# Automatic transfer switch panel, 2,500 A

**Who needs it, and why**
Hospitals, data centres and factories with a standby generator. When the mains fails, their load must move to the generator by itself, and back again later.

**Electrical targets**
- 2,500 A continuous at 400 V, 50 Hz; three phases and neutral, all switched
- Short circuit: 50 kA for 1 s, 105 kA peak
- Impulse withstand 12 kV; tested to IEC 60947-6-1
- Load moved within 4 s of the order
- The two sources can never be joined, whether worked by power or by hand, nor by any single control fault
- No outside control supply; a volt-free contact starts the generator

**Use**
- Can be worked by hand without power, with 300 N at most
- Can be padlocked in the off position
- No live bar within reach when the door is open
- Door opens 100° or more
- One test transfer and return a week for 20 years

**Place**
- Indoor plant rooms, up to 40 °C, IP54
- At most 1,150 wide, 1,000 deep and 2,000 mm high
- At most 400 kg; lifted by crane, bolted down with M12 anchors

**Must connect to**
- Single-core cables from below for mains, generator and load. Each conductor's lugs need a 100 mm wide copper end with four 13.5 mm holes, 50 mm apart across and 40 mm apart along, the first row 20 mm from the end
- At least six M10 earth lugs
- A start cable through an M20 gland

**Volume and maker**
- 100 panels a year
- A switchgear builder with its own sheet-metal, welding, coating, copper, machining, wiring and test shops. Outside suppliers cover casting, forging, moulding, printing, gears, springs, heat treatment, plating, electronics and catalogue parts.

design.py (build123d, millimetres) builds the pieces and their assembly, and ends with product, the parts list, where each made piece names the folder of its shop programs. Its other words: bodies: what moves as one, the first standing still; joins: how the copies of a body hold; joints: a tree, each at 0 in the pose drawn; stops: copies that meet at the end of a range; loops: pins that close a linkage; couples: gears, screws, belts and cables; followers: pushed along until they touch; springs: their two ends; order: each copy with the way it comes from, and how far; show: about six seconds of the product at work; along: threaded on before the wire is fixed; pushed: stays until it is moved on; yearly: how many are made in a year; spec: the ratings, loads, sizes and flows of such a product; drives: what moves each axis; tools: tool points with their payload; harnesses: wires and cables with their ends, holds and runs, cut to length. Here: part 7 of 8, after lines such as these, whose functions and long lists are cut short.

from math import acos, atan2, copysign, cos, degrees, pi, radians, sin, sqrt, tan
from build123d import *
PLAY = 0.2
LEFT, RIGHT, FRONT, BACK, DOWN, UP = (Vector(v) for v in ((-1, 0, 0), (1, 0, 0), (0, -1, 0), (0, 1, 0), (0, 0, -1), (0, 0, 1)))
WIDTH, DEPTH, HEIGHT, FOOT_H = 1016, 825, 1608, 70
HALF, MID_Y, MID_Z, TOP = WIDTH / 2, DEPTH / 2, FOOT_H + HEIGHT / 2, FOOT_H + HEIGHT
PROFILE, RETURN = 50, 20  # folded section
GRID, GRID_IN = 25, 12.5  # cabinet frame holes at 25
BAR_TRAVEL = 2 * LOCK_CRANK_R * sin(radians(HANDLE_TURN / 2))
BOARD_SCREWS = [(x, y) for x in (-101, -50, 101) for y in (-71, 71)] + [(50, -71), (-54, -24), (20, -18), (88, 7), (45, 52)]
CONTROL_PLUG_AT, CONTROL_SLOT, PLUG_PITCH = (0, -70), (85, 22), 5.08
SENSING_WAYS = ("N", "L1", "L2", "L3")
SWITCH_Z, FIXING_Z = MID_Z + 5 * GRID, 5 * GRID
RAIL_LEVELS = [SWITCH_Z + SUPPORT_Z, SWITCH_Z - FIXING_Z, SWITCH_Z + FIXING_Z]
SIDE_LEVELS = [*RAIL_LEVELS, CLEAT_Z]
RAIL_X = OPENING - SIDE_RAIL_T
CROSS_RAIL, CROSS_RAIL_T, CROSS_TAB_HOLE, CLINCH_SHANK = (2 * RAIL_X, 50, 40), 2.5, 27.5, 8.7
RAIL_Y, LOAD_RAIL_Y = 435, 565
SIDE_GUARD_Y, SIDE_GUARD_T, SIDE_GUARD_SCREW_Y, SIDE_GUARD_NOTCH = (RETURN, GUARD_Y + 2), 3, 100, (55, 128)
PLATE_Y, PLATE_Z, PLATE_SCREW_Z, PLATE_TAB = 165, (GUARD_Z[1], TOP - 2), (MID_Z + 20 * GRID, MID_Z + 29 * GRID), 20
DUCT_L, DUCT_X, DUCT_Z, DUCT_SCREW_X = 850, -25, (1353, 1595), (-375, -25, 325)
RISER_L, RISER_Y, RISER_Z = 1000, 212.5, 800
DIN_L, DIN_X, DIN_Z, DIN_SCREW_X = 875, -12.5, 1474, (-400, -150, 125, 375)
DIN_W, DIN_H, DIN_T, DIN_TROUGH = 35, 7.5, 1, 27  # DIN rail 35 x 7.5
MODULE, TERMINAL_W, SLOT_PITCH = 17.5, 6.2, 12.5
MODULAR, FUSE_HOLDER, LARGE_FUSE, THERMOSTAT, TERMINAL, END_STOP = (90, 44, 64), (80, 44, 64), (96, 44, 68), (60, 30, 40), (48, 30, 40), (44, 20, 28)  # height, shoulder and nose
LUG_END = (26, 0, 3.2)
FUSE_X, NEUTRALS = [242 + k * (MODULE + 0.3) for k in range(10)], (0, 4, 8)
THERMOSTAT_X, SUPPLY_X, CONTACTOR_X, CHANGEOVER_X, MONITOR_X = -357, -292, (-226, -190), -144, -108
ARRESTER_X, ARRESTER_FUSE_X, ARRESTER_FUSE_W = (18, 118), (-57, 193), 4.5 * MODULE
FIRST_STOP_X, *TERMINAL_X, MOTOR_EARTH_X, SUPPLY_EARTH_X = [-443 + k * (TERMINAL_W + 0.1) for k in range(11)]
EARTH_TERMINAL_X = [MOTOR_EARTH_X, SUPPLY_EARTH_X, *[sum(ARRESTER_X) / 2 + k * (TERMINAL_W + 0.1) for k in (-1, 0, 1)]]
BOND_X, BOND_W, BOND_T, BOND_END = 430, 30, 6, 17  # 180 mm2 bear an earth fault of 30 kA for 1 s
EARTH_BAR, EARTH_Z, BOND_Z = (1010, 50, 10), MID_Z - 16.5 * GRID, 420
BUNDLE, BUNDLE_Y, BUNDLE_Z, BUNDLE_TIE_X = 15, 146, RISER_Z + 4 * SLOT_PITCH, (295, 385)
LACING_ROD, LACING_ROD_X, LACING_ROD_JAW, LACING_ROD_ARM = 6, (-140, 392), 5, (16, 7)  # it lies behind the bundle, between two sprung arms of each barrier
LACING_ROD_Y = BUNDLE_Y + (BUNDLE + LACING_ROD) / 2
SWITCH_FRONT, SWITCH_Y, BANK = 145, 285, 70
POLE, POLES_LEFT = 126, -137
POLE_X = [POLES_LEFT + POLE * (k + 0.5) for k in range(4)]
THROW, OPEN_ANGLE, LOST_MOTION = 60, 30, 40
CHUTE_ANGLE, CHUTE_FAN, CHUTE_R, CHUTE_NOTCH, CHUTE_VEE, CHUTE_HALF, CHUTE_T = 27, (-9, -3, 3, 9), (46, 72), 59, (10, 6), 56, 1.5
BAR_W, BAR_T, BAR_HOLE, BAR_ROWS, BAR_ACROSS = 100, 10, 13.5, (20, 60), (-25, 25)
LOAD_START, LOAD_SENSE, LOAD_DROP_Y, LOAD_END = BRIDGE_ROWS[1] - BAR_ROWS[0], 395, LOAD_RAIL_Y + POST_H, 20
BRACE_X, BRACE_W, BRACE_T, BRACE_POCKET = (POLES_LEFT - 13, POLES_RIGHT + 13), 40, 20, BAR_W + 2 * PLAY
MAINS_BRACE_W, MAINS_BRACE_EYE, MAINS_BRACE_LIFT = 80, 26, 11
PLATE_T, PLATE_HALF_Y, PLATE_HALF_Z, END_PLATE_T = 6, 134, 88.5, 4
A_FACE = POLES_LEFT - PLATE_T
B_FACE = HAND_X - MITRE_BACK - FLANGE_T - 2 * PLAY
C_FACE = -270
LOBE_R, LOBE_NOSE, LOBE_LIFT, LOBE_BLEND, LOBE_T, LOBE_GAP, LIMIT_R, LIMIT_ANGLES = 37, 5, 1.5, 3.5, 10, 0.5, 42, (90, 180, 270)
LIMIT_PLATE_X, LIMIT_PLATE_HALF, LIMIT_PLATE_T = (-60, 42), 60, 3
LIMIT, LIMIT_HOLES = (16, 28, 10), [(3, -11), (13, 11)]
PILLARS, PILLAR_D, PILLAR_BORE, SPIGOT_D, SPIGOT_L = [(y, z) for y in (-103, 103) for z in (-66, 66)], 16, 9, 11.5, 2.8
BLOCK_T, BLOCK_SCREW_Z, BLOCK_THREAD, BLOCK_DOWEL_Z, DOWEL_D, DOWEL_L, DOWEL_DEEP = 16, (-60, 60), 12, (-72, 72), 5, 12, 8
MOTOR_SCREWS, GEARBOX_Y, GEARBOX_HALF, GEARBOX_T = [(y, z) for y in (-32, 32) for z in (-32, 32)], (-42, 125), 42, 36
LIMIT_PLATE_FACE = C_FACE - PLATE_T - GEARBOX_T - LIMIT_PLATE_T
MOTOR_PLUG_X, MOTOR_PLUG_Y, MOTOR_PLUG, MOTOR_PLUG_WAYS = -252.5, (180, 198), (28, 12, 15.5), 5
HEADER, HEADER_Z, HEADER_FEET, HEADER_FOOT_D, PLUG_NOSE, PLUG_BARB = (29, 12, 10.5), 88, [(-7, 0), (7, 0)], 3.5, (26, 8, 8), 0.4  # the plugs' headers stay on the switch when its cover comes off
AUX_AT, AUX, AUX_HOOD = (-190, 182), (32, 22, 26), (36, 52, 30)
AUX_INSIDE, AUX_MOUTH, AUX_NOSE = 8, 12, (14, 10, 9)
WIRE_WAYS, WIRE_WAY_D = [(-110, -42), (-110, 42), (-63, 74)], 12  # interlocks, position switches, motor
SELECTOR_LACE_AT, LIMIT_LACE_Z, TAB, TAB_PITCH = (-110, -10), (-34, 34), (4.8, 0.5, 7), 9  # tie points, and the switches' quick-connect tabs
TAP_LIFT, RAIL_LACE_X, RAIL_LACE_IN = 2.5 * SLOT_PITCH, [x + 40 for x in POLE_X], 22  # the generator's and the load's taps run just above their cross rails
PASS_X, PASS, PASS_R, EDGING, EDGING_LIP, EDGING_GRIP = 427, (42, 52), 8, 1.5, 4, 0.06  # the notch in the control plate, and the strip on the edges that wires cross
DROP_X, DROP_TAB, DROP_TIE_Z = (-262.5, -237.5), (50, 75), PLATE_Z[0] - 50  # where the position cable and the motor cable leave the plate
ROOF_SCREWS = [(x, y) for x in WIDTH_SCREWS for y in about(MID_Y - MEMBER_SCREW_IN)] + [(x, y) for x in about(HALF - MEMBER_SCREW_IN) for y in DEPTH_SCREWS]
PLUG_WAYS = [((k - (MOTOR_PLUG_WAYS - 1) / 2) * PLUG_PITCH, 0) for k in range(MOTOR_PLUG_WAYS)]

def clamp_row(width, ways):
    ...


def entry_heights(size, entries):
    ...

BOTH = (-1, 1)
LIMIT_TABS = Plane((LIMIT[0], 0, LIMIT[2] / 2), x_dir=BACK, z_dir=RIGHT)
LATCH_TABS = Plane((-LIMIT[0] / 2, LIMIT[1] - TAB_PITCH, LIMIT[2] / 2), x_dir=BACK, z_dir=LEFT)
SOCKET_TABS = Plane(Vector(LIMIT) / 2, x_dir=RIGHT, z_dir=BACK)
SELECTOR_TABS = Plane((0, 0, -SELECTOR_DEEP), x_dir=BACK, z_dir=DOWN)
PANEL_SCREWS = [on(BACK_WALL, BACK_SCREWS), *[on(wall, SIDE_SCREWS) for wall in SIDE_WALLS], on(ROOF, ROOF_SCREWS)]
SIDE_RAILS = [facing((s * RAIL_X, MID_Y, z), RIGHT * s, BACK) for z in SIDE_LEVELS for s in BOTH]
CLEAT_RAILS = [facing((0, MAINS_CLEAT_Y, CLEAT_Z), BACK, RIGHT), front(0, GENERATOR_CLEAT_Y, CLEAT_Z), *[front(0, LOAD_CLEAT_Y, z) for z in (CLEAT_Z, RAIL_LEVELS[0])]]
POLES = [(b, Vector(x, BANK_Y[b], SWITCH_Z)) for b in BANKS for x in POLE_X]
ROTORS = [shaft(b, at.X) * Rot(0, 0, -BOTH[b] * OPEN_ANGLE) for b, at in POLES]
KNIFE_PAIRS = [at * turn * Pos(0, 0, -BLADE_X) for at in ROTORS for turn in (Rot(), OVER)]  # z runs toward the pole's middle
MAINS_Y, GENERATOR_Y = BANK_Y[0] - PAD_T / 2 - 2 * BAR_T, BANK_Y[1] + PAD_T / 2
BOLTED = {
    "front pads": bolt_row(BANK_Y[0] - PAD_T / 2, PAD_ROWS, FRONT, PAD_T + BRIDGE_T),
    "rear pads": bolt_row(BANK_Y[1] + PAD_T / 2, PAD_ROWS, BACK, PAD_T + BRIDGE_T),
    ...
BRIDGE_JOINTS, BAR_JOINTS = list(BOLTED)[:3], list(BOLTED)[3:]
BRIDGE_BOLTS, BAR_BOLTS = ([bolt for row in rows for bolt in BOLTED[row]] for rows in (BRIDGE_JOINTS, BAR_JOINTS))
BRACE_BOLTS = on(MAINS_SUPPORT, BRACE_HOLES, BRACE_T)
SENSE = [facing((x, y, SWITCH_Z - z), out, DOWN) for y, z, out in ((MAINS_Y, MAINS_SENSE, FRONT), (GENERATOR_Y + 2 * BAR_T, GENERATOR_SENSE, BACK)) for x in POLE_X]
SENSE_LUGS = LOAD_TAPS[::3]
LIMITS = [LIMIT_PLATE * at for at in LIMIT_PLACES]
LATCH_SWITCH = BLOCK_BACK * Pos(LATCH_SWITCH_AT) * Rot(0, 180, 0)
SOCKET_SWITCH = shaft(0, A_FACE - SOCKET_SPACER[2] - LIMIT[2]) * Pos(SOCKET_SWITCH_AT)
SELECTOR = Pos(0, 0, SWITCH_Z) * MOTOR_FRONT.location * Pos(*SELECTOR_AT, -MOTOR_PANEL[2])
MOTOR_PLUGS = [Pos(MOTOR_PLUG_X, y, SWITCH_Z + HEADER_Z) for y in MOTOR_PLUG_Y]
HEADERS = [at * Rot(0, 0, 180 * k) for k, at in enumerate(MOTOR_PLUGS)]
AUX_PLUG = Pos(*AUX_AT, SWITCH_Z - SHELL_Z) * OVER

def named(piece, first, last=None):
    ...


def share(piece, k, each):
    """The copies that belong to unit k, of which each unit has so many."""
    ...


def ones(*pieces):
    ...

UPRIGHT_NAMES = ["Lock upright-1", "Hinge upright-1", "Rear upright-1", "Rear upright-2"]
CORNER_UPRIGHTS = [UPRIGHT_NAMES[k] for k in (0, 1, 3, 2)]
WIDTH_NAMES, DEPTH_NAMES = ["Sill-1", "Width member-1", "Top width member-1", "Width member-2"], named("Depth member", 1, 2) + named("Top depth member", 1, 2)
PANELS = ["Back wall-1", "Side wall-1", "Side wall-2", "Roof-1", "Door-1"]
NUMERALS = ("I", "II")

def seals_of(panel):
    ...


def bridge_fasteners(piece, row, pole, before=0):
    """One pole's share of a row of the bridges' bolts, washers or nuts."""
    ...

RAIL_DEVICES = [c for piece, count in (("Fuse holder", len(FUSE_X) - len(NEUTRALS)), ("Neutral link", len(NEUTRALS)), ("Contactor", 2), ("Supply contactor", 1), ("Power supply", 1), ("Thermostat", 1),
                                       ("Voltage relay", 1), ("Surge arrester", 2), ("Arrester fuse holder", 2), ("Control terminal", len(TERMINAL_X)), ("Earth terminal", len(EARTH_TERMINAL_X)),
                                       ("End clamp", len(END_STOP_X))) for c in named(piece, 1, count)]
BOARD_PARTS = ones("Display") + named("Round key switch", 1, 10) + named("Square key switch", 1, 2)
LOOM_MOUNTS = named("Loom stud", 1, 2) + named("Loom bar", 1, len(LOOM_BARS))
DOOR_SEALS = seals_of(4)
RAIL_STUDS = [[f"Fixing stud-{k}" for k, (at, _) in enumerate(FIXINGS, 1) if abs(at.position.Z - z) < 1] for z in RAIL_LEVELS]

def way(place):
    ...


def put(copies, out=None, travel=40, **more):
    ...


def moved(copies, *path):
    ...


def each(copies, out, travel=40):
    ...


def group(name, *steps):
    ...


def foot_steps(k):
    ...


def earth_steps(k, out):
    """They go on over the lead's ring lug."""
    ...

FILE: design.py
def panel_steps(k, inward):
    """A wall or the roof, with what it carries; a wall stands beside the frame while its earth lead is bolted on."""
    first, last = sum(map(len, PANEL_SCREWS[:k])) + 1, sum(map(len, PANEL_SCREWS[:k + 1]))
    spacers = named("Wall spacer", first, last) + named("Roof spacer", 1, 4) * (k == 3)
    screws = named("Wall screw", first, last) if k < 3 else named("Eye bolt", 1, 4) + named("Roof screw", 1, len(ROOF_SCREWS))
    unit = {1: ["Exit filter-1"], 2: ones("Fan housing", "Fan rotor")}.get(k)
    return [group(PANELS[k], put(PANELS[k]), put(spacers + [f"Earth stud-{k + 1}"], inward), *[put(strips, inward) for strips in seals_of(k)],
                  *(earth_steps(k + 1, inward) if k < 3 else []), *([put(unit, -inward, 80), *each([f"Filter mat-{k}", f"Filter grille-{k}"], -inward)] if unit else []),
                  *([put(f"Warning label-{k + 2}", -inward)] if k < 3 else [])),
            put(f"@{PANELS[k]}", -inward, 100), put(screws, -inward)]


def pair_steps(k):
    """A pair of knives is stacked on its stud, and the spring pressed down for the clip."""
    up = way(KNIFE_PAIRS[k])
    stack = [f"Knife yoke-{2 * k + 1}", f"Knife-{2 * k + 1}", f"Knife spacer-{k + 1}", f"Knife-{2 * k + 2}", f"Knife yoke-{2 * k + 2}", f"Contact spring-{k + 1}"]
    return group(f"pair {k + 1}", put(f"Knife stud-{k + 1}"), *each(stack, up, 60), put(f"Knife clip-{k + 1}", -KNIFE_PAIRS[k].x_axis.direction, 15))


def pole_steps(k):
    """The rotor goes in with its knives level, between the arc packs, and is then turned to open."""
    along, across = ROTORS[k].x_axis.direction, ROTORS[k].y_axis.direction
    level = {"at": list(POLES[k][1]), "axis": list(RIGHT), "angle": BOTH[POLES[k][0]] * OPEN_ANGLE}
    return [group(f"rotor {k + 1}", put(f"Rotor-{k + 1}"), *[s for n in (2 * k, 2 * k + 1) for s in (pair_steps(n), put(f"@pair {n + 1}", along, 100))], put(share("Knife pin", k, 2), -across)),
            *[group(f"buffer-{n}", put(f"Buffer rod-{n}"), put(f"Buffer-{n}", RIGHT, 140)) for n in (2 * k + 1, 2 * k + 2)],
            *[group(f"arc pack-{n + 1}", put(f"Arc cheek-{2 * n + 1}"), put(share("Arc plate", n, len(CHUTE_FAN)), RIGHT), put(f"Arc cheek-{2 * n + 2}", RIGHT)) for n in (2 * k, 2 * k + 1)],
            group(f"pole {k + 1}", put(f"Pole shell-{2 * k + 1}"), put(share("@arc pack", k, 2), RIGHT, 140), put(f"@rotor {k + 1}", RIGHT, 140, turn=level),
                  put(share("Terminal", k, 2) + [f"Pole pane-{k + 1}"], RIGHT, 140), put(share("@buffer", k, 2), RIGHT, 140), put(f"Pole shell-{2 * k + 2}", RIGHT, 80))]


def shaft_steps(b):
    n = NUMERALS[b]
    return [group(f"shaft {n}", put(f"Rotor shaft-{b + 1}"), put(f"Drive dog-{b + 1}", RIGHT)), put(f"Journal-{2 * b + 1}", LEFT), put(f"@shaft {n}", RIGHT, 140),
            group(f"stop arm {n}", put(f"Stop arm-{b + 1}"), put(f"Stop pin-{b + 1}", RIGHT)), put(f"@stop arm {n}", LEFT, 120), put(f"Shaft spacer-{b + 1}", LEFT, 120),
            group(f"rocker {n}", put(f"Rocker cheek-{2 * b + 1}"), put([f"Rocker hub-{b + 1}", f"Roller pin-{b + 1}"], RIGHT), put(f"Snap roller-{b + 1}", RIGHT), put(f"Rocker cheek-{2 * b + 2}", RIGHT))]


def bolt_steps(row, head_path, nut_path):
    first = sum(len(BOLTED[r]) for r in BAR_JOINTS[:BAR_JOINTS.index(row)])
    return [moved(named(piece, first + 1, first + len(BOLTED[row])), *path) for piece, path in (("Bar bolt", head_path), ("Conical washer", nut_path), ("Bar nut", nut_path))]


BRIDGE_SIDES = (FRONT, BACK, UP)


def bridge_steps(pole):
    """Its nuts are pressed in first, so that each joint is made and undone from outside."""
    return [group(f"bridge {pole + 1}", put(f"Bridge-{pole + 1}"), *[moved(bridge_fasteners("Bridge nut", row, pole), out * -15, DOWN * 100) for row, out in enumerate(BRIDGE_SIDES)]),
            put(f"@bridge {pole + 1}", UP, 120)]


def bridge_bolt_steps(row):
    return [put([copy for pole in range(4) for copy in bridge_fasteners(piece, row, pole, before)], BRIDGE_SIDES[row], 70) for piece, before in (("Conical washer", len(BAR_BOLTS)), ("Bridge bolt", 0))]


def both_sides(piece, k):
    """Four screws through the side rails."""
    return [put(share(piece, 2 * k, 2), LEFT), put(share(piece, 2 * k + 1, 2), RIGHT)]


def cross_rail_steps(k):
    return [put(f"Cross rail-{k + 1}"), *[put(share("Cross rail nut", 2 * k + n, 2), inward, 15) for n, inward in enumerate((RIGHT, LEFT))], *[put(studs, BACK, 50) for studs in RAIL_STUDS[k:k + 1] if studs]]


def side_guard_steps(k):
    """It goes in flat over the sill, and is swung onto the side rails."""
    inward, swing = LEFT * BOTH[k], {"at": [BOTH[k] * (RAIL_X - SIDE_GUARD_T), SIDE_GUARD_Y[1], MID_Z], "axis": list(UP), "angle": -90 * BOTH[k]}
    return [{**moved(f"Side guard-{k + 1}", FRONT * 65, inward * 40, UP * 50, FRONT * 100), "turn": swing}, put(share("Side guard screw", k, len(SIDE_LEVELS)), inward)]


def post_steps(k, out):
    first = 4 * k
    return [*[group(f"post {n + 1}", put(f"Post insulator-{n + 1}"), put(f"Post insert-{2 * n + 1}", -out), put(f"Post insert-{2 * n + 2}", out)) for n in range(first, first + 4)],
            put([f"@post {n + 1}" for n in range(first, first + 4)], out), put(share("Post foot bolt", k, 4), -out, 20)]


SWITCH_STEPS = [
    put("Pole plate-1"), *shaft_steps(0), *shaft_steps(1),
    group("snap unit", put("Snap spring-1"), put("@rocker I", FRONT), put("@rocker II", BACK), put("Snap cam-1", FRONT), put("Snap cam-2", BACK)),
    put("@snap unit", LEFT, 120), put(named("Rocker pivot", 1, 2) + named("Shaft sleeve", 1, 2), LEFT, 120),
    group("idler", put("Idler mitre gear-1"), put("Idler key-1", BACK), put("Idler gear-1", LEFT)),
    group("front block", put("Front block-1"), put("Hand bearing-1", BACK)),
    group("hand shaft", put("Hand shaft-1"), put("@front block", BACK, 80), put("Hand mitre gear-1", BACK), *each(ones("Feeler spring", "Feeler pin"), FRONT, 80), put("Feeler clip-1", LEFT, 15),
          put(ones("Latch switch", "Latch switch plunger"), BACK), put(named("Latch switch screw", 1, 2), BACK),
          put(named("Block dowel", 1, 2), RIGHT), put(named("Block dowel", 3, 4), LEFT), put(named("Latch pin", 1, 2), FRONT)),
    put("@hand shaft", LEFT, 150), put(named("Block screw", 1, 2), RIGHT),
    put(named("Socket switch spacer", 1, 2), LEFT), moved(ones("Socket switch", "Socket switch lever"), BACK * 2.5, UP * 100), put(named("Socket switch screw", 1, 2), LEFT, 60),
    put("@idler", LEFT, 80), group("cam shaft", put("Cam shaft-1"), put("Cam gear-1", RIGHT)), put("@cam shaft", LEFT, 60),
    put(["Journal-2", "Journal-4"] + named("Long pillar", 1, 4), LEFT, 110), put("Middle plate-1", LEFT, 100), put(named("Block screw", 3, 4) + ["Grommet-4"], LEFT), put("Journal-5", LEFT, 80),
    *[group(f"crank {b}", put(f"Cam crank-{b}"), put(f"Crank pin-{b}", LEFT)) for b in (1, 2)], put(["@crank 1", "@crank 2"], LEFT, 80),
    put(named("Crank roller", 1, 2), LEFT), *each(["Cam spacer-1", "Cam-1", "Journal-6"], LEFT, 100), put(named("Short pillar", 1, 4), LEFT, 80),
    group("motor plate", put("Motor plate-1"), put(["Lifting nut-1"] + named("Grommet", 1, 3), LEFT),
          put("Header bracket-1", RIGHT), put(named("Header bracket screw", 1, 2), RIGHT), put(named("Motor header", 1, 2), UP)),
    put("@motor plate", LEFT, 70), put(named("Pillar washer", 1, 4), LEFT), put(named("Pillar screw", 1, 4), LEFT, 160),
    group("position switches", put("Limit plate-1"), *[put([f"Limit switch-{k}", f"Limit switch plunger-{k}"], LEFT) for k in (1, 2, 3)], put(named("Limit switch screw", 1, 6), LEFT)),
    put(ones("Gear motor case", "Gear motor output"), LEFT, 55), put("@position switches", LEFT, 20), put(named("Gear motor screw", 1, 4), LEFT, 55), *each(ones("Switch lobe", "Lobe washer", "Lobe screw"), LEFT),
    put(named("Tie rod", 1, 8), RIGHT), *[s for k in range(8) for s in (*pole_steps(k), put(f"@pole {k + 1}", RIGHT, 540))],
    group("end plate", put("End plate-1"), put("Lifting nut-2", RIGHT)),
    put("@end plate", RIGHT), put(named("Tie rod washer", 1, 8), RIGHT), put(named("Tie rod nut", 1, 8), RIGHT),
    put("Mechanism hood-1", BACK, 300), put(named("Hood screw", 1, 2), BACK), *each(ones("Padlock latch", "Mechanism cover"), FRONT), put(named("Mechanism cover screw", 1, 4), FRONT),
    group("knob", put("Knob-1"), put("Knob insert-1", LEFT)), put("@knob", FRONT), put("Knob screw-1", LEFT),
    put("Auxiliary socket-1", DOWN), put(named("Pole cover", 1, 4), FRONT),
    *[s for pole in range(4) for s in bridge_steps(pole)], *bridge_bolt_steps(0), *bridge_bolt_steps(1),
    put(named("Mains barrier", 1, 3), DOWN, 200), moved("Mains brace-1", BACK * MAINS_BRACE_LIFT, RIGHT * 540), moved(named("Brace bolt", 1, len(BRACE_BOLTS)), BACK * 45, DOWN * 160),
    put(named("Mains bar", 1, 4), FRONT), put(named("Mains bar", 5, 8), FRONT), *bolt_steps("mains pads", [BACK * 90, DOWN * 160], [FRONT * 40]),
    *bolt_steps("mains cables", [BACK * 80], [FRONT * 60]),
    put(named("Generator bar", 1, 4), BACK), put(named("Generator bar", 5, 8), BACK), *bolt_steps("generator pads", [BACK * 80], [FRONT * 35, RIGHT * 520]),
    *bolt_steps("generator cables", [BACK * 80], [FRONT * 60]),
    put(named("Phase barrier", 1, 6), UP, 180), put(named("Phase barrier", 7, 9), DOWN, 340),
]

DOOR_STEPS = [
    put("Door-1"), put(named("Door stile", 1, 2), BACK), put(named("Door rail", 1, 2), BACK),
    put(named("Hinge lug", 1, 6) + named("Lock guide", 1, 4) + LOOM_MOUNTS + ["Stay lug-1", "Earth stud-5"], BACK), *[put(strips, BACK) for strips in DOOR_SEALS],
    put("Handle rose-1", FRONT), put(named("Rose screw", 1, 2), BACK),
    group("spindle", put("Lock spindle-1"), put("Lock crank-1", BACK), put("Lock crank pin-1", BACK), put("Wave washer-1", FRONT)), put("@spindle", BACK, 50),
    group("handle", put("Handle head-1"), put("Handle grip-1", DOWN), put(ones("Lock barrel", "Lock plunger"), BACK, 50)), put("@handle", FRONT), put("Spindle pin-1", LEFT),
    put("Lock bar-1", BACK), put(named("E-clip", 4, 7), UP, 15), moved(named("Keeper", 1, 4), UP * BAR_TRAVEL, BACK * 30),
    put(named("Hinge leaf", 1, 3), BACK), moved(named("Hinge pin", 1, 3), UP * 48, BACK * 30), put(named("E-clip", 1, 3), LEFT, 15),
    group("board", put("Controller board-1"), put(BOARD_PARTS, FRONT)),
    group("controller", put("Controller fascia-1"), put(["Display pane-1"] + named("Light pipe", 1, 9), FRONT), put(ones("Controller gasket", "Key membrane"), BACK, 50),
          put("@board", BACK, 60), put(named("Board screw", 1, len(BOARD_SCREWS)), BACK, 50)),
    put("@controller", FRONT, 60), put("Controller back-1", BACK), put(named("Controller clamp", 1, 4), BACK, 50), put(named("Clamp screw", 1, 4), BACK),
    put(named("Lever clip", 1, 2) + named("Pocket tape", 1, 2), BACK), put(named("Loom clamp", 1, 2), BACK), put(named("Loom nut", 1, 2), BACK), *earth_steps(5, BACK),
    group("hand lever", put("Hand lever-1"), put("Lever grip-1", LEFT, 210)), put("@hand lever", BACK), put("Plan pocket-1", BACK),
    put(ones("Warning label", "Lifting label", "Tie mount"), FRONT), *each(named("Key", 1, 2), FRONT), put("Cable tie-1", in_place="tied"),
]

ORDER = [
    put("Sill-1"), put(UPRIGHT_NAMES[0], LEFT),
    group("hinge upright", put(UPRIGHT_NAMES[1]), put(named("Hinge plate", 1, 3), UP, HEIGHT)), put("@hinge upright", RIGHT),
    group("lintel", put(WIDTH_NAMES[3]), moved("Earth stud-6", DOWN * 25, BACK * PROFILE)), put("@lintel", FRONT, 80), put(DEPTH_NAMES, BACK),
    *[group(f"rear upright-{k + 1}", put(CORNER_UPRIGHTS[2 + k]), moved(share("Earth bar nut", k, 2), BACK * 15, DOWN * EARTH_Z)) for k in (0, 1)],
    put(named("@rear upright", 1, 2), BACK), put(WIDTH_NAMES[1], BACK, 80),
    group("rear lintel", put(WIDTH_NAMES[2]), moved("Earth stud-7", DOWN * 25, FRONT * PROFILE)), put("@rear lintel", BACK, 80),
    *[group(f"corner {k}", put(f"Corner plate-{k}"), put(f"Weld nut-{k}", UP if k < 5 else DOWN)) for k in range(1, 9)],
    put([f"@corner {k}" for k in range(1, 5)], DOWN), put([f"@corner {k}" for k in range(5, 9)], UP), put("Floor-1", DOWN), put("Stay rail-1", UP),
    *[s for k in range(4) for s in foot_steps(k)],
    put("Gland plate gasket-1", UP, 60), group("gland plate", put("Gland plate-1"), put("Cable gland-1", UP), put("Gland nut-1", DOWN),
                                               put("Earth bond bolt-3", DOWN), *each(["Gland earth bond-1", "Earth bond washer-3", "Earth bond nut-3"], UP)),
    put("@gland plate", UP, 115), put(named("Gland plate screw", 1, 12), UP),
    *[s for k in range(len(SIDE_RAILS)) for s in (put(f"Side rail-{k + 1}", LEFT * BOTH[k % 2]), put(share("Side rail screw", k, 4), LEFT * BOTH[k % 2]))],
    *[s for k in range(3) for s in (group(f"rail {k + 1}", *cross_rail_steps(k)), put(f"@rail {k + 1}", UP, 70), *both_sides("Cross rail bolt", k))], *post_steps(0, FRONT),
    *[s for k in range(len(CLEAT_RAILS)) for s in (put(f"Cleat rail-{k + 1}", UP, 70), *both_sides("Cleat rail screw", k))],
    put("Switch earth bond-1", FRONT, DEPTH), put(named("Earth bond bolt", 4, 5), FRONT), put(named("Earth bond washer", 4, 5), BACK), put(named("Earth bond nut", 4, 5), BACK),
    # The switch hangs from its lifting nuts until it sits on the studs; it comes out the same way, and the load bars stay on their posts
    group("switch", *SWITCH_STEPS), put("@switch", FRONT, 460), *[moved(named(piece, 1, 4), FRONT * 30, RIGHT * 10, FRONT * 430) for piece in ("Large washer", "Fixing nut")],
    put("Earth bar-1", RIGHT, 1050), put(named("Earth bar washer", 1, 4), FRONT), put(named("Earth bar screw", 1, 4), FRONT),
    put(named("Earth washer", 8, 10), FRONT), put(named("Earth lead screw", 1, 3), FRONT),
    put(named("Earth bond bolt", 1, 2), FRONT), put(named("Earth bond washer", 1, 2), BACK), put(named("Earth bond nut", 1, 2), BACK),
    group("motor cover", put("Motor cover-1"), put(ones("Selector body", "Selector knob"), way(SELECTOR), 60), put("Selector nut-1", -way(SELECTOR), 50)),
    put("@motor cover", FRONT, 300), put(named("Motor cover screw", 1, 2), DOWN), put(named("Motor cover screw", 3, 4), UP),
    *[moved(named(piece, 1, 4), UP * 20, BACK * 560) for piece in ("Inner load bar", "Outer load bar")], *bridge_bolt_steps(2),
    moved("Bar brace-1", FRONT * 60, DOWN * 40, FRONT * 350), put(named("Post head bolt", 1, 4), FRONT, 60),
    group("load rail", *cross_rail_steps(3), *post_steps(1, BACK)), moved("@load rail", FRONT * 2, DOWN * 150, BACK * 400), *both_sides("Cross rail bolt", 3),
    put("Bar brace-2", BACK), put(named("Post head bolt", 5, 8), BACK, 60), *bolt_steps("load cables", [BACK * 80], [FRONT * 40, DOWN * 60]),
    put("Riser duct-1", UP, HEIGHT), put(named("Riser screw", 1, 3), RIGHT),
    group("controls", put("Control plate-1"), put(named("Wiring duct", 1, 2) + ["DIN rail-1"], FRONT), put(named("Duct screw", 1, 6), BACK), put(named("DIN rail screw", 1, 4), FRONT),
          put(ones("Edge strip", "Tab edge strip"), DOWN, 60), *each(RAIL_DEVICES, FRONT)),
    moved("@controls", DOWN * PROFILE, FRONT * 200), put(named("Control plate screw", 1, 2), RIGHT), put(named("Control plate screw", 3, 4), LEFT),
    # The wires between the plate, the bars and the switch are laid while the frame is open on all sides
    put(named("Sense lug", 1, 2) + named("Motor plug", 1, 2), UP), put("Auxiliary plug-1", DOWN), put("Lacing rod-1", FRONT), put(named("Loom tie", 1, 2), in_place="tied"),
    *[put(share("Sense screw", k, 4), out) for k, out in enumerate((FRONT, BACK, UP))], *each(["Earth washer-11", "Earth lead screw-4"], FRONT), *earth_steps(6, DOWN),
    *[moved(named("Guard bracket", 1, 4)[n::2], inward * 10, FRONT * 200) for n, inward in enumerate((RIGHT, LEFT))], *both_sides("Bracket screw", 0), *both_sides("Bracket screw", 1),
    put(named("Guard cheek", 1, 2), FRONT, 150), put(named("Guard cheek screw", 1, 2), RIGHT), put(named("Guard cheek screw", 3, 4), LEFT),
    *side_guard_steps(0), *side_guard_steps(1),
    moved("Loom bracket-1", LEFT * 10, FRONT * 120), put(named("Loom bracket screw", 1, 2), LEFT), put(named("Loom clamp", 3, 4), FRONT), put(named("Loom clamp screw", 1, 2), FRONT),
    moved("Lower guard-1", FRONT * 30, UP * 115, FRONT * 120), put("Guard-1", FRONT, 130), put(named("Guard screw", 1, 10) + ["Guard label-1"], FRONT),
    *each(["Door stay-1", "Stay pin-2"], UP), put("Stay clip-2", LEFT, 15),
    group("door", *DOOR_STEPS), put("@door", FRONT, 60), moved(named("Hinge screw", 1, 6), BACK * 70, RIGHT * 80),
    *[moved(named(piece, 1, 4), BACK * 25, RIGHT * 10, DOWN * 20, BACK * 45, LEFT * 90) for piece in ("Keeper washer", "Keeper screw")],
    moved("Stay pin-1", UP * 100, BACK * 65, UP * HEIGHT), put("Stay clip-1", LEFT, 15),
    *panel_steps(1, RIGHT), *panel_steps(2, LEFT), *panel_steps(3, DOWN), *earth_steps(4, DOWN), *earth_steps(7, DOWN), *panel_steps(0, FRONT),
]

# ------------------------------------------------------------------ Wiring
# Supplies: mains and generator, each 400 V 2,500 A on the lower bars; the load leaves on the rear bars. These cables and the start cable are the installer's, and are left out.
# Taps, unfused: N, L1, L2, L3 of each source in 6 mm2 silicone, under 2 m, from the bars to links N1, N2 and fuses F1 to F6 (6 A), and on to the 50 A fuses F8, F9 of arresters A1, A2.
# Sensing, 400 V: 1 mm2 from those links and fuses to the controller's plugs J1 and J2 (4 ways at 7.62), in a loom of its own with the door's earth wire.
# Control supply, 230 V 1 A, 1 mm2: N and L1 of both sources go to contactor K3. Relay K4 feeds its coil from the mains while that is over 195 V; else the generator feeds supply G1 and the motor.
# Gear motor, 230 V 120 W, 0.75 mm2: K1 runs it toward the mains and K2 toward the generator, through the rear motor plug; a changeover relay in the controller feeds one coil or the other.
# Control, 24 V 1.25 A at most, 0.75 mm2: G1, the coils of K1 and K2 and terminals X1 to X8 go to the controller's plug J3. Start contact: X7 and X8.
# Position switches I, 0, II, 5 mA, 0.5 mm2: through the front motor plug to X1 to X4.
# Interlocks, 0.13 A, 0.5 mm2: the selector and the break contacts of latch switch and socket switch lie in series in the coils' supply, through the auxiliary plug and a screened cable to X5 and X6.
# Fan, 230 V 19 W, 0.75 mm2: load N and L3 through link N3, fuse F7 (6 A) and thermostat B1 to a plug on the fan.
# Earth: copper bonds from the bar to the switch with its rails, and to the gland plate; 6 mm2 from the bar to each wall and to the DIN rail, and from the frame to the roof.
# The rail joins earth terminals E1 to E5: motor and fan; G1 and the screen; A1; the bar and the frame's stud; A2 and the door.
# Each wire has an entry of its own. In the ducts 24 V lies in front, 230 and 400 V behind; only the position cable, also 24 V, lies at the back. Ties near the bars are heat-stabilised.

# Each device's mark: copy, place, width, size, entries to a clamp, and its clamps below and above from the left
FUSE_MARKS = ("N1", "F1", "F2", "F3", "N2", "F4", "F5", "F6", "N3", "F7")
DEVICES = {
    **{mark: (f"{'Neutral link' if k in NEUTRALS else 'Fuse holder'}-{mark[1]}", FUSE_X[k], MODULE, FUSE_HOLDER, 2, "1", "2") for k, mark in enumerate(FUSE_MARKS)},
    **{f"F{7 + k}": (f"Arrester fuse holder-{k}", x, ARRESTER_FUSE_W, LARGE_FUSE, 1, "1 3 5", "2 4 6") for k, x in enumerate(ARRESTER_FUSE_X, 1)},
    **{f"A{k}": (f"Surge arrester-{k}", x, 4 * MODULE, MODULAR, 1, "N - PE -", "L1 L2 L3 -") for k, x in enumerate(ARRESTER_X, 1)},
    **{f"K{k}": (f"Contactor-{k}", x, 2 * MODULE, MODULAR, 2, "- - 2 4", "A1 A2 1 3") for k, x in enumerate(CONTACTOR_X, 1)},
    "K3": ("Supply contactor-1", CHANGEOVER_X, 3 * MODULE, MODULAR, 2, "R2 R4 6 8 - A1", "R1 R3 5 7 - A2"),
    "K4": ("Voltage relay-1", MONITOR_X, MODULE, MODULAR, 1, "- 14", "L N"),
    "G1": ("Power supply-1", SUPPLY_X, 5 * MODULE, MODULAR, 1, "PE N L - - - - -", "- - - - - - 24V 0V"),
    "B1": ("Thermostat-1", THERMOSTAT_X, 2 * MODULE, THERMOSTAT, 1, "N2 2", "N1 1"),
    **{f"X{k}": (f"Control terminal-{k}", x, TERMINAL_W, TERMINAL, 1, "1", "2") for k, x in enumerate(TERMINAL_X, 1)},
    **{f"E{k}": (f"Earth terminal-{k}", x, TERMINAL_W, TERMINAL, 2, "1", "2") for k, x in enumerate(EARTH_TERMINAL_X, 1)},
}
SOURCES, PHASES = ("MAINS", "GEN"), dict(zip(SENSING_WAYS, ("blue", "brown", "black", "grey")))
BONDING, NEUTRAL, LINE, LOW_VOLTAGE, SIGNAL = "6 mm2 green-yellow flex", "1 mm2 light blue", "1 mm2 red", "0.75 mm2 dark blue flex", "0.5 mm2 dark blue"
CONDUIT = "conduit 13"
MOTOR_AMPS, SUPPLY_AMPS, COIL_AMPS, FAN_AMPS, SENSING_AMPS = 0.8, 1, 0.13, 0.12, 0.01

# Lanes: the depth of each trunk in its duct; for those that go on to the riser, also their height there and their place in it
CONTROL_LANE, SENSING_LANE, SOURCE_LANE, FAN_FEED_LANE = 118, 131, 143.5, 153
SUPPLY_LANE, MOTOR_LANE, POSITION_LANE, POSITION_LEVEL = 134, 146, 152, 6
LANES = {"mains": (150, 2, 416, 211), "generator": (121, 2, 433, 211), "load": (127.5, 17, 426, 224),
         "earth": (134, -14, 426, 199), "fan": (125, -14, 432, 199), "interlock": (116.5, -14, 442, 222)}
DUCT_END, SLOT_LEAD, CLAMP_LEAD = DUCT_X + DUCT_L / 2, 30, 16  # wires run straight into a slot and a clamp
TAP_D, BONDING_D, CABLE_D, PAIR_D = 5.5, 4.8, 6, 3.5


def xyz(at):
    return [round(v, 2) for v in Vector(at)]


def end(copy, by, at, out, **more):
    return {"on": copy, "by": by, "at": xyz(at), "out": xyz(out), **more}


def hold(at, along, **more):
    return {"at": xyz(at), "along": xyz(along), **more}


def run(*via, **how):
    """Ends and holds by name, free lengths, and the points by which the fitter leads it."""
    return {"via": [v if isinstance(v, (str, int)) else xyz(v) for v in via], **how}


def dressed(*via, **how):
    """Bent by hand along its points, and cut to suit."""
    return run(*[v for at in via[:-1] for v in ((at, 0) if isinstance(at, str) else (at,))], via[-1], dressed=True, **how)


def laid_in(duct, *via):
    return {**dressed(*via), "in": duct}


def entry(clamp):
    """The mouth of a clamp such as K1:A1, or K1:A1b for its front entry, and whether it lies above."""
    mark, pin = clamp.rstrip("b").split(":")
    _, x, width, size, entries, *rows = DEVICES[mark]
    upper = pin in rows[1].split()
    pins = rows[upper].split()
    return Vector(x + clamp_row(width, len(pins))[pins.index(pin)], PLATE_Y - DIN_H - entry_heights(size, entries)[clamp.endswith("b")], DIN_Z + BOTH[upper] * size[0] / 2), upper


def off_clamp(clamp, far):
    at, upper = entry(clamp)
    return at + UP * BOTH[upper] * far


def harness(name, after, wires, runs=(), ends=(), holds=(), cables=(), duct=((), ())):
    """Wires name the clamps of the rail's devices, which take ferrules, or the pins of its other ends."""
    clamps = {at: end(DEVICES[at.split(":")[0]][0], "ferrule", entry(at)[0], UP * BOTH[entry(at)[1]]) for wire in wires for at in wire[1:3] if ":" in at}
    return {"name": name, "after": after, "ends": {**clamps, **dict(ends)}, "holds": {**dict(duct[0]), **dict(holds)}, "runs": [*duct[1], *runs],
            "wires": [[f"{v}.1" if v in clamps else v for v in wire] for wire in wires], "cables": list(cables)}


def ducted(wires, lane, level=0, outlet=None, bend=SLOT_PITCH, gap=4, mark="b"):
    """The breakouts b1, b2 ... of a trunk in a duct, from the right, and its runs: each wire reaches it through the slot nearest to its clamp.

    Wires that have no clamp at their other end leave by the trunk's right end, or at outlet."""
    slots, turns, runs = {}, {}, []
    for a, b in [pair for wire in wires for pair in (wire[1:3], wire[2:0:-1]) if ":" in pair[0]]:
        at, upper = entry(a)
        slots[a] = min(round(at.X / SLOT_PITCH) * SLOT_PITCH, DUCT_END - SLOT_PITCH)
        turns[a] = slots[a] + copysign(bend, (entry(b)[0].X if ":" in b else outlet or HALF) - at.X)
    row = sorted([*turns.values(), *[HALF] * (len(turns) < 2 * len(wires) and not outlet)])[1:-1]  # the outermost wires run on to the next breakout
    z, names = DUCT_Z[upper], {x: f"{mark}{k}" for k, x in enumerate(sorted(set(row), reverse=True), 1)}
    for clamp, x in slots.items():
        sharing = sorted((c for c in slots if slots[c] == x), key=lambda c: entry(c)[0].Y)
        y = lane + clamp_row(gap * len(sharing), len(sharing))[sharing.index(clamp)]
        runs.append(dressed(clamp, off_clamp(clamp, CLAMP_LEAD), (x, y, z - BOTH[upper] * SLOT_LEAD), (x, lane, z + level), names[min(max(turns[clamp], row[0]), row[-1])]))
    return {name: hold((x, lane, z + level), RIGHT) for x, name in names.items()}, runs + [laid_in(f"Wiring duct-{upper + 1}", *names.values())] * (len(names) > 1)


def lane(name, z):
    """Out of the lower duct's open end, through the plate's notch and down the riser."""
    y, level, x, riser_y = LANES[name]
    return [(x, y, DUCT_Z[0] + level), (x, riser_y, DUCT_Z[0] + level), (x, riser_y, z)]


def ring(copy, place, size=6, **more):
    return end(copy, f"ring M{size}", place.position, place.x_axis.direction, row=xyz(way(place)), **more)


def spades(copy, place, face):
    at = place * face.location
    return end(copy, "spade 4.8", at.position, way(at), row=xyz(at.x_axis.direction), pitch=TAB_PITCH)


def cable(kind, to, cores):
    """A cable whose jacket ends at "strip", and its cores from there to their clamps. Cores: net, clamp, pin of the plug, colour, amps."""
    size = kind.split()[0].split("x")[1]
    return ({"kind": kind, "from": "strip", "to": to, "cores": [[net, str(pin), str(pin), colour, amps] for net, _, pin, colour, amps in cores]},
            [(net, clamp, f"strip.{pin}", f"{size} mm2 {colour}", amps) for net, clamp, pin, colour, amps in cores])


# On the bench: the control plate
PLATE_WIRED, PLATE_FITTED, DOOR_HUNG, MOTOR_FITTED = RAIL_DEVICES[-1], "Auxiliary plug-1", "Stay clip-1", "Lobe screw-1"


def links(name, wires, lane):
    return harness(name, PLATE_WIRED, wires, duct=ducted(wires, lane))


def bridges(name, *wires):
    """Short bows between neighbouring clamps, outside the ducts; each wire ends with its bow's height, and how far that leans back."""
    def bow(a, b, high, lean):
        near, far = off_clamp(a, high) + BACK * lean, entry(b)[0] + BACK * lean
        top = [near, (far.X, far.Y, near.Z)]
        return dressed(a, *([off_clamp(a, CLAMP_LEAD - 4), *top, off_clamp(b, CLAMP_LEAD - 4)] if lean else top), b)
    return harness(name, PLATE_WIRED, [wire[:-1] for wire in wires], [bow(*wire[1:3], *wire[-1]) for wire in wires])


def plate_harnesses():
    return [
        links("Source links", [("MAINS_N", "N1:2", "K3:5", NEUTRAL, SUPPLY_AMPS), ("MAINS_L1", "F1:2", "K3:7", LINE, SUPPLY_AMPS),
                               ("GEN_N", "N2:2", "K3:R1", NEUTRAL, SUPPLY_AMPS), ("GEN_L1", "F4:2", "K3:R3", LINE, SUPPLY_AMPS),
                               ("MAINS_N", "K3:5b", "K3:A2b", NEUTRAL, 0.03), ("MAINS_N", "K3:A2", "K4:N", NEUTRAL, 0.03), ("MAINS_L1", "K3:7b", "K4:L", LINE, 0.03)], SOURCE_LANE),
        links("Supply links", [("SUPPLY_L", "K3:R4b", "K2:2b", LINE, MOTOR_AMPS), ("SUPPLY_L", "K2:2", "K1:2", LINE, MOTOR_AMPS),
                               ("SUPPLY_L", "K3:8b", "G1:L", LINE, 0.2), ("SUPPLY_N", "K3:6", "G1:N", NEUTRAL, 0.2)], SUPPLY_LANE),
        links("Thermostat feed", [("FAN_N", "N3:2", "B1:N1", NEUTRAL, FAN_AMPS), ("FAN_L", "F7:2", "B1:1", LINE, FAN_AMPS)], FAN_FEED_LANE),
        bridges("Control bridges", ("SUPPLY_N", "K3:R2b", "K3:6b", NEUTRAL, SUPPLY_AMPS, (26, -8)), ("SUPPLY_L", "K3:R4", "K3:8", LINE, SUPPLY_AMPS, (26, 8)), ("MAINS_GOOD", "K4:14", "K3:A1", LINE, 0.03, (16, 0)),
                *[(f"POLES_{n}", f"K{k}:1b", f"K{k}:3", LINE, MOTOR_AMPS, (16, 0)) for k, n in enumerate(NUMERALS, 1)], ("PE", "G1:PE", "E2:1", "1 mm2 green-yellow", (24, 8))),
        bridges("Arrester bridges", *[(f"{source}_SURGE_L{n}", f"F{7 + k}:{2 * n}", f"A{k}:L{n}", f"6 mm2 {PHASES[f'L{n}']} silicone", SENSING_AMPS, (44, 12 * (n - 2)))
                                      for k, source in enumerate(SOURCES, 1) for n in (1, 2, 3)],
                ("PE", "A1:PE", "E3:1b", BONDING, (22, 0)), ("PE", "A2:PE", "E5:1", BONDING, (22, 0))),
    ]


# On the bench: the switch
def in_switch(x, y, z):
    return Vector(x, SWITCH_Y + y, SWITCH_Z + z)


def header(k, pins):
    at = HEADERS[k] * Pos(0, -HEADER[1] / 2, -HEADER[2] / 2)
    return end(f"Motor header-{k + 1}", "ferrule", at.position, BACK * BOTH[k], pins={str(pin): xyz(at.position + PLUG_WAYS[pin - 1]) for pin in pins})


MOTOR_FACE = C_FACE - PLATE_T
MOTOR_CORES = [("PE", "E1:1", 1, "green-yellow", 0), ("SUPPLY_N", "K3:R2", 2, "blue", MOTOR_AMPS), ("MOTOR_I", "K1:4", 4, "brown", MOTOR_AMPS), ("MOTOR_II", "K2:4", 5, "black", MOTOR_AMPS)]
POSITION_CORES = [(net, f"X{k}:1", k, colour, SENSING_AMPS) for k, (net, colour) in enumerate((("GND", "white"), ("AT_I", "brown"), ("AT_0", "grey"), ("AT_II", "black")), 1)]


def motor_leads():
    """The motor's own leads, over the cam's rim to the rear header."""
    x, (y, z) = MOTOR_FACE - GEARBOX_T / 2, WIRE_WAYS[2]
    return harness("Motor leads", MOTOR_FITTED, [(net, f"motor.{k}", f"header.{pin}", f"0.75 mm2 {colour}", amps) for k, (net, _, pin, colour, amps) in enumerate(MOTOR_CORES, 1)],
                   [dressed("motor", in_switch(x, -20, z), in_switch(x, y, z), in_switch(C_FACE + 5, y, z), in_switch(MOTOR_PLUG_X, y, HEADER_Z - HEADER[2] / 2), "header")],
                   {"motor": end("Gear motor case-1", "lead", in_switch(x, -20, GEARBOX_HALF), UP), "header": header(1, [core[2] for core in MOTOR_CORES])})


def position_switches():
    """The lobe points up at I. The wires are tied to the limit plate's front edge, clear of it; the common wire loops from switch to switch in double-crimp receptacles."""
    x, edge, bow, (y, z) = LIMIT_PLATE_FACE - LIMIT[2] / 2, (LIMIT_PLATE_FACE + LIMIT_PLATE_T / 2, LIMIT_PLATE_X[0] - PAIR_D / 2 - PLAY), LIMIT_R + LIMIT[0] + 21, WIRE_WAYS[1]
    wires = [("GND", "header.1", "at I.1"), ("GND", "at I.1", "at 0.1"), ("GND", "at 0.1", "at II.1"), *[(f"AT_{n}", f"header.{k}", f"at {n}.2") for k, n in enumerate(("I", "0", "II"), 2)]]
    return harness("Position switches", MOTOR_FITTED, [(*wire, SIGNAL, SENSING_AMPS) for wire in wires],
                   [dressed("at II", in_switch(x, 0, -bow), in_switch(*edge, -bow), "t1", "t2", in_switch(*edge, 56), "fork"),
                    dressed("at 0", in_switch(x, -bow, 0), in_switch(x, -bow, 18), in_switch(*edge, 20), "t2"),
                    dressed("at I", in_switch(x, 0, bow), in_switch(x, -40, bow), in_switch(edge[0], -66, 56), "fork"),
                    dressed("fork", in_switch(edge[0], y, 56), in_switch(MOTOR_FACE - 14, y, z), in_switch(MOTOR_PLUG_X - PLUG_PITCH / 2, y, z), in_switch(MOTOR_PLUG_X - PLUG_PITCH / 2, -127, 56), in_switch(MOTOR_PLUG_X - PLUG_PITCH / 2, -127, HEADER_Z - HEADER[2] / 2), "header")],
                   {**{f"at {n}": spades(f"Limit switch-{k + 1}", LIMITS[k], LIMIT_TABS) for k, n in enumerate(("II", "0", "I"))}, "header": header(0, (1, 2, 3, 4))},
                   {**{f"t{k}": hold(in_switch(*edge, at), UP, tie="Limit plate-1") for k, at in enumerate(LIMIT_LACE_Z, 1)}, "fork": hold(in_switch(edge[0], -80, 56), FRONT)})


def interlocks():
    """Tied to the front pillars, and led up the corner behind the front block, clear of the gears. A loop lets the motor cover come forward until the selector can be unplugged."""
    (y, z), (pillar_y, pillar_z), corner = WIRE_WAYS[0], PILLARS[1], (A_FACE - 6, BLOCK_T + 4 - PLATE_HALF_Y)
    on_pillar = pillar_z - (PILLAR_D + PAIR_D) / 2
    wires = [("+24V", "socket.1", "selector.1"), ("SELECTED", "selector.2", "latch.1"), ("UNLATCHED", "latch.2", "lever.1"), ("AUTO", "lever.2", "socket.2")]
    return harness("Interlocks", MOTOR_FITTED, [(*wire, SIGNAL, COIL_AMPS) for wire in wires],
                   [run("selector", 190, in_switch(-325, -74, -40), in_switch(-362, -95, -20), in_switch(-335, -112, 12), in_switch(-290, -110, 14), "t1", cover="sleeve"),
                    dressed("t1", in_switch(MOTOR_FACE - 2, y, z + 22), in_switch(MOTOR_FACE - 11, y, z + 12), in_switch(MOTOR_FACE - 11, y, z), in_switch(B_FACE + 9, y, z), in_switch(B_FACE + 22, pillar_y, -on_pillar), "t2", "t3",
                            in_switch(corner[0] - 8, pillar_y, -on_pillar), in_switch(*corner, 12 - on_pillar), in_switch(*corner, on_pillar - 12), in_switch(corner[0] - 8, pillar_y, on_pillar), "t4"),
                    run("socket", 90, in_switch(-200, -70, -82), in_switch(-220, -78, -68), in_switch(-214, -98, -55), "t2"),
                    dressed("t4", in_switch(-174, pillar_y, on_pillar), in_switch(-180, -113, 43), "latch"),
                    dressed("t4", in_switch(-196, pillar_y, on_pillar), in_switch(-196, -84, on_pillar), in_switch(-196, -74, 72), in_switch(-178, -74, 72), "lever")],
                   {"selector": spades("Selector body-1", SELECTOR, SELECTOR_TABS), "latch": spades("Latch switch-1", LATCH_SWITCH, LATCH_TABS), "lever": spades("Socket switch-1", SOCKET_SWITCH, SOCKET_TABS),
                    "socket": end("Auxiliary socket-1", "flag", (AUX_PLUG * Pos(0, 0, -AUX_INSIDE - 2)).position, BACK, row=xyz(RIGHT), pitch=TAB_PITCH)},
                   {"t1": hold(in_switch(MOTOR_FACE - 2, *SELECTOR_LACE_AT), DOWN, tie="Motor plate-1"),
                    **{f"t{k}": hold(in_switch(x, pillar_y, s * on_pillar), RIGHT, tie=f"Long pillar-{1 + (s > 0)}") for k, (x, s) in enumerate(((-196, -1), (-166, -1), (-166, 1)), 2)}})


# In the frame
def tap_wires(k):
    """From a source's bars to its 6 A fuses, and from their second entries on to its arrester."""
    source, onward = SOURCES[k], (f"A{k + 1}:N", *[f"F{8 + k}:{pin}" for pin in (1, 3, 5)])
    return [(f"{source}_BAR_{line}", *ends, f"6 mm2 {PHASES[line]} silicone", amps) for line, mark, arrester in zip(SENSING_WAYS, FUSE_MARKS[4 * k:], onward)
            for *ends, amps in ((f"{line}.1", f"{mark}:1b", SUPPLY_AMPS if line in SENSING_WAYS[:2] else SENSING_AMPS), (f"{mark}:1", arrester, SENSING_AMPS))]


def tap_duct(k):
    return ducted(tap_wires(k), *LANES[("mains", "generator")[k]][:2], bend=1.5 * SLOT_PITCH, gap=TAP_D + 3)


def tap_rings(k):
    return {line: ring(f"{('Mains', 'Generator')[k]} bar-{5 + n}", SENSE[4 * k + n], 5) for n, line in enumerate(SENSING_WAYS)}


def front_bundle():
    """The interlock cable starts it; each tap of the mains drops between its bar's bolts and joins it on the lacing rod. In the ducts the cable goes its own way."""
    jacket, cores = cable("2x0.5 screened control cable", "plug", [("+24V", "X5:1", 1, "brown", COIL_AMPS), ("AUTO", "X6:1", 2, "white", COIL_AMPS)])
    cores.append(("SCREEN", "E2:1b", "strip.3", "0.5 mm2 pink"))
    (y, level, x, _), z, tie_x = LANES["interlock"], BUNDLE_Z, [LACING_ROD_X[0] + 15, *[round(at + POLE / 2) - 15 for at in POLE_X[:3]], *BUNDLE_TIE_X]
    holds = {**{f"t{k}": hold((tie_x[k], LACING_ROD_Y - (LACING_ROD + across) / 2 - 0.5, z + 2 * (k == 0)), RIGHT, tie="Lacing rod-1", after="Lacing rod-1") for k, across in enumerate((5.5, 11, 11.5, 13))},
             **{f"t{3 + k}": hold((at, BUNDLE_Y, z), RIGHT, by=f"Loom tie-{k}", after=f"Loom tie-{k}") for k, at in enumerate(BUNDLE_TIE_X, 1)}}
    (breakouts, core_runs), ends = ducted(cores, y, level, mark="c"), tap_rings(0)
    runs = [*[dressed(line, (at, MAINS_Y - TAP_D / 2, z + 14), (at, BUNDLE_Y, z + 12), (at + 30, BUNDLE_Y + 1, z), f"t{k}") for line, at, k in zip(SENSING_WAYS, POLE_X, (1, 2, 3, 5))],
            run("plug", 45, "t0", *[v for k in range(1, len(tie_x)) for v in (tie_x[k] - tie_x[k - 1], f"t{k}")]),
            laid_in("Riser duct-1", "t5", (LANES["mains"][2], BUNDLE_Y, z), *lane("mains", z)[::-1], "b1"), laid_in("Wiring duct-1", "t5", (x, BUNDLE_Y, z), *lane("interlock", z)[::-1], "strip", "c1"), *core_runs]
    ends["strip"] = hold((THERMOSTAT_X + 10, y, DUCT_Z[0] + level), RIGHT, by="strip")
    ends["plug"] = end("Auxiliary socket-1", "Mini-Fit 2x3", (AUX_AT[0] + AUX_HOOD[0] / 2, BUNDLE_Y + 4, z + 5), DOWN, exit=xyz(RIGHT), drawn="Auxiliary plug-1")
    return harness("Mains taps and interlock cable", PLATE_FITTED, tap_wires(0) + cores, runs, ends, {**holds, **breakouts}, [jacket], tap_duct(0))

def generator_taps():
    """Behind the bars along the cross rail, round the earth bond, and forward along the side rail; sleeved where they lie on steel."""
    x, y, z, wall = LANES["generator"][2], RAIL_Y + RAIL_LACE_IN, RAIL_LEVELS[0] + TAP_LIFT, RAIL_X - 7.5
    holds = {**{f"t{k}": hold((at, y, RAIL_LEVELS[0] + (CROSS_RAIL[1] + across) / 2), RIGHT, tie="Cross rail-1") for k, (at, across) in enumerate(zip(RAIL_LACE_X, (7, 12.5, 13, 14.5)), 1)}, "t5": hold((wall, MID_Y - 4 * GRID, z), FRONT, tie="Side rail-2")}
    runs = [dressed(line, (at, GENERATOR_Y + 2 * BAR_T + 3, z + 14), (at, y, z + 0.5), f"t{k}") for k, (line, at) in enumerate(zip(SENSING_WAYS, POLE_X), 1)]
    runs += [dressed("t1", "t2", "t3", "t4", (BOND_X - BOND_W, y, z + 1), (BOND_X - BOND_W, MID_Y - 10, z + 1), (wall, MID_Y - 70, z), "t5", cover="sleeve"),
             laid_in("Riser duct-1", "t5", (wall, RISER_Y + 75, z), (x, RISER_Y + 40, z), *lane("generator", z)[::-1], "b1")]
    return harness("Generator taps", PLATE_FITTED, tap_wires(1), runs, tap_rings(1), holds, duct=tap_duct(1))


def load_taps():
    """Each wire runs back over its own bar, then along the back of the brace and forward along the side rail."""
    (lane_y, _, x, _), z, wall = LANES["load"], RAIL_LEVELS[2] + TAP_LIFT, RAIL_X - TAP_D
    y, level, fork = LOAD_DROP_Y + 2 * BAR_T + BRACE_T + TAP_D, RAIL_LEVELS[2] + 16, Vector(x - 16, lane_y, DUCT_Z[0] + 37)
    slant = (fork - lane("load", z)[0]).normalized()
    lugs = [(at * Pos(*LUG_END)).position for at in SENSE_LUGS]
    holds = {**{f"t{k}": hold((at + POLE / 2, y, level), RIGHT, tie="Bar brace-2") for k, at in enumerate(POLE_X, 1)},
             **{f"t{k}": hold((wall, MID_Y + n * GRID, z), FRONT, tie="Side rail-6") for k, n in enumerate((7, 3, -4), 5)}, "fork": hold(fork, slant)}
    runs = [*[dressed(line, (at.X, y, at.Z), (at.X, y, level), tie) for line, at, tie in zip(("N", "L3"), lugs, ("t1", "t4"))],
            dressed("t1", "t2", "t3", "t4", (wall - 50, y, level), (wall, y, z), "t5", "t6", "t7", (wall, RISER_Y + 80, z), (x, RISER_Y + 50, z), *lane("load", z)[::-1], "fork"),
            *[dressed("fork", fork + slant * 12, off_clamp(clamp, CLAMP_LEAD), clamp) for clamp in ("N3:1b", "F7:1b")]]
    ends = {line: end(f"Outer load bar-{bar}", "ring M5", at, BACK, drawn=f"Sense lug-{k}") for k, (line, bar, at) in enumerate(zip(("N", "L3"), (1, 4), lugs), 1)}
    return harness("Load taps", PLATE_FITTED, [(f"LOAD_BAR_{line}", f"{line}.1", clamp, f"6 mm2 {PHASES[line]} silicone", FAN_AMPS) for line, clamp in (("N", "N3:1b"), ("L3", "F7:1b"))], runs, ends, holds)


def motor_plug(k):
    return end(f"Motor header-{k + 1}", f"pluggable 5.08 {MOTOR_PLUG_WAYS}", MOTOR_PLUGS[k].position + UP * MOTOR_PLUG[2], UP, row=xyz(RIGHT), drawn=f"Motor plug-{k + 1}", keyed=f"coding key at way {2 * k + 1}")


def drop(k):
    """Over the edged end of the plate's tab and down behind the guard, with slack to pull the plug."""
    x, y = DROP_X[k], PLATE_Y - CABLE_D / 2 - EDGING - PLAY
    return {"tab": hold((x, y, DROP_TIE_Z), DOWN, tie="Control plate-1")}, run("tab", 186, (x, y - 1, PLATE_Z[0] - DROP_TAB[1] - 5), (x + 12 * BOTH[k], MOTOR_PLUG_Y[k], DROP_TIE_Z - 105), "plug")


def position_cable():
    jacket, wires = cable("4x0.5 control cable", "plug", POSITION_CORES)
    (holds, free), z = drop(0), DUCT_Z[0] + POSITION_LEVEL
    return harness("Position cable", PLATE_FITTED, wires, [laid_in("Wiring duct-1", "b1", "strip", (DROP_X[0], POSITION_LANE, z), (DROP_X[0], POSITION_LANE, PLATE_Z[0] - 16), Vector(holds["tab"]["at"]) + UP * 10, "tab"), free],
                   {"strip": hold((TERMINAL_X[-1], POSITION_LANE, z), RIGHT, by="strip"), "plug": motor_plug(0)}, holds, [jacket], ducted(wires, POSITION_LANE, POSITION_LEVEL))


def motor_cable():
    jacket, wires = cable("4x0.75 control cable", "plug", MOTOR_CORES)
    (holds, free), x = drop(1), DROP_X[1]
    strip_at = Vector(holds["tab"]["at"]) + UP * 25
    return harness("Motor cable", PLATE_FITTED, wires, [dressed("b2", (x, MOTOR_LANE, DUCT_Z[0]), (x, MOTOR_LANE, PLATE_Z[0] - 1), strip_at + UP * 6, "strip"), run("strip", 25, "tab"), free],
                   {"strip": hold(strip_at, DOWN, by="strip"), "plug": motor_plug(1)}, holds, [jacket], ducted(wires, MOTOR_LANE, outlet=x))
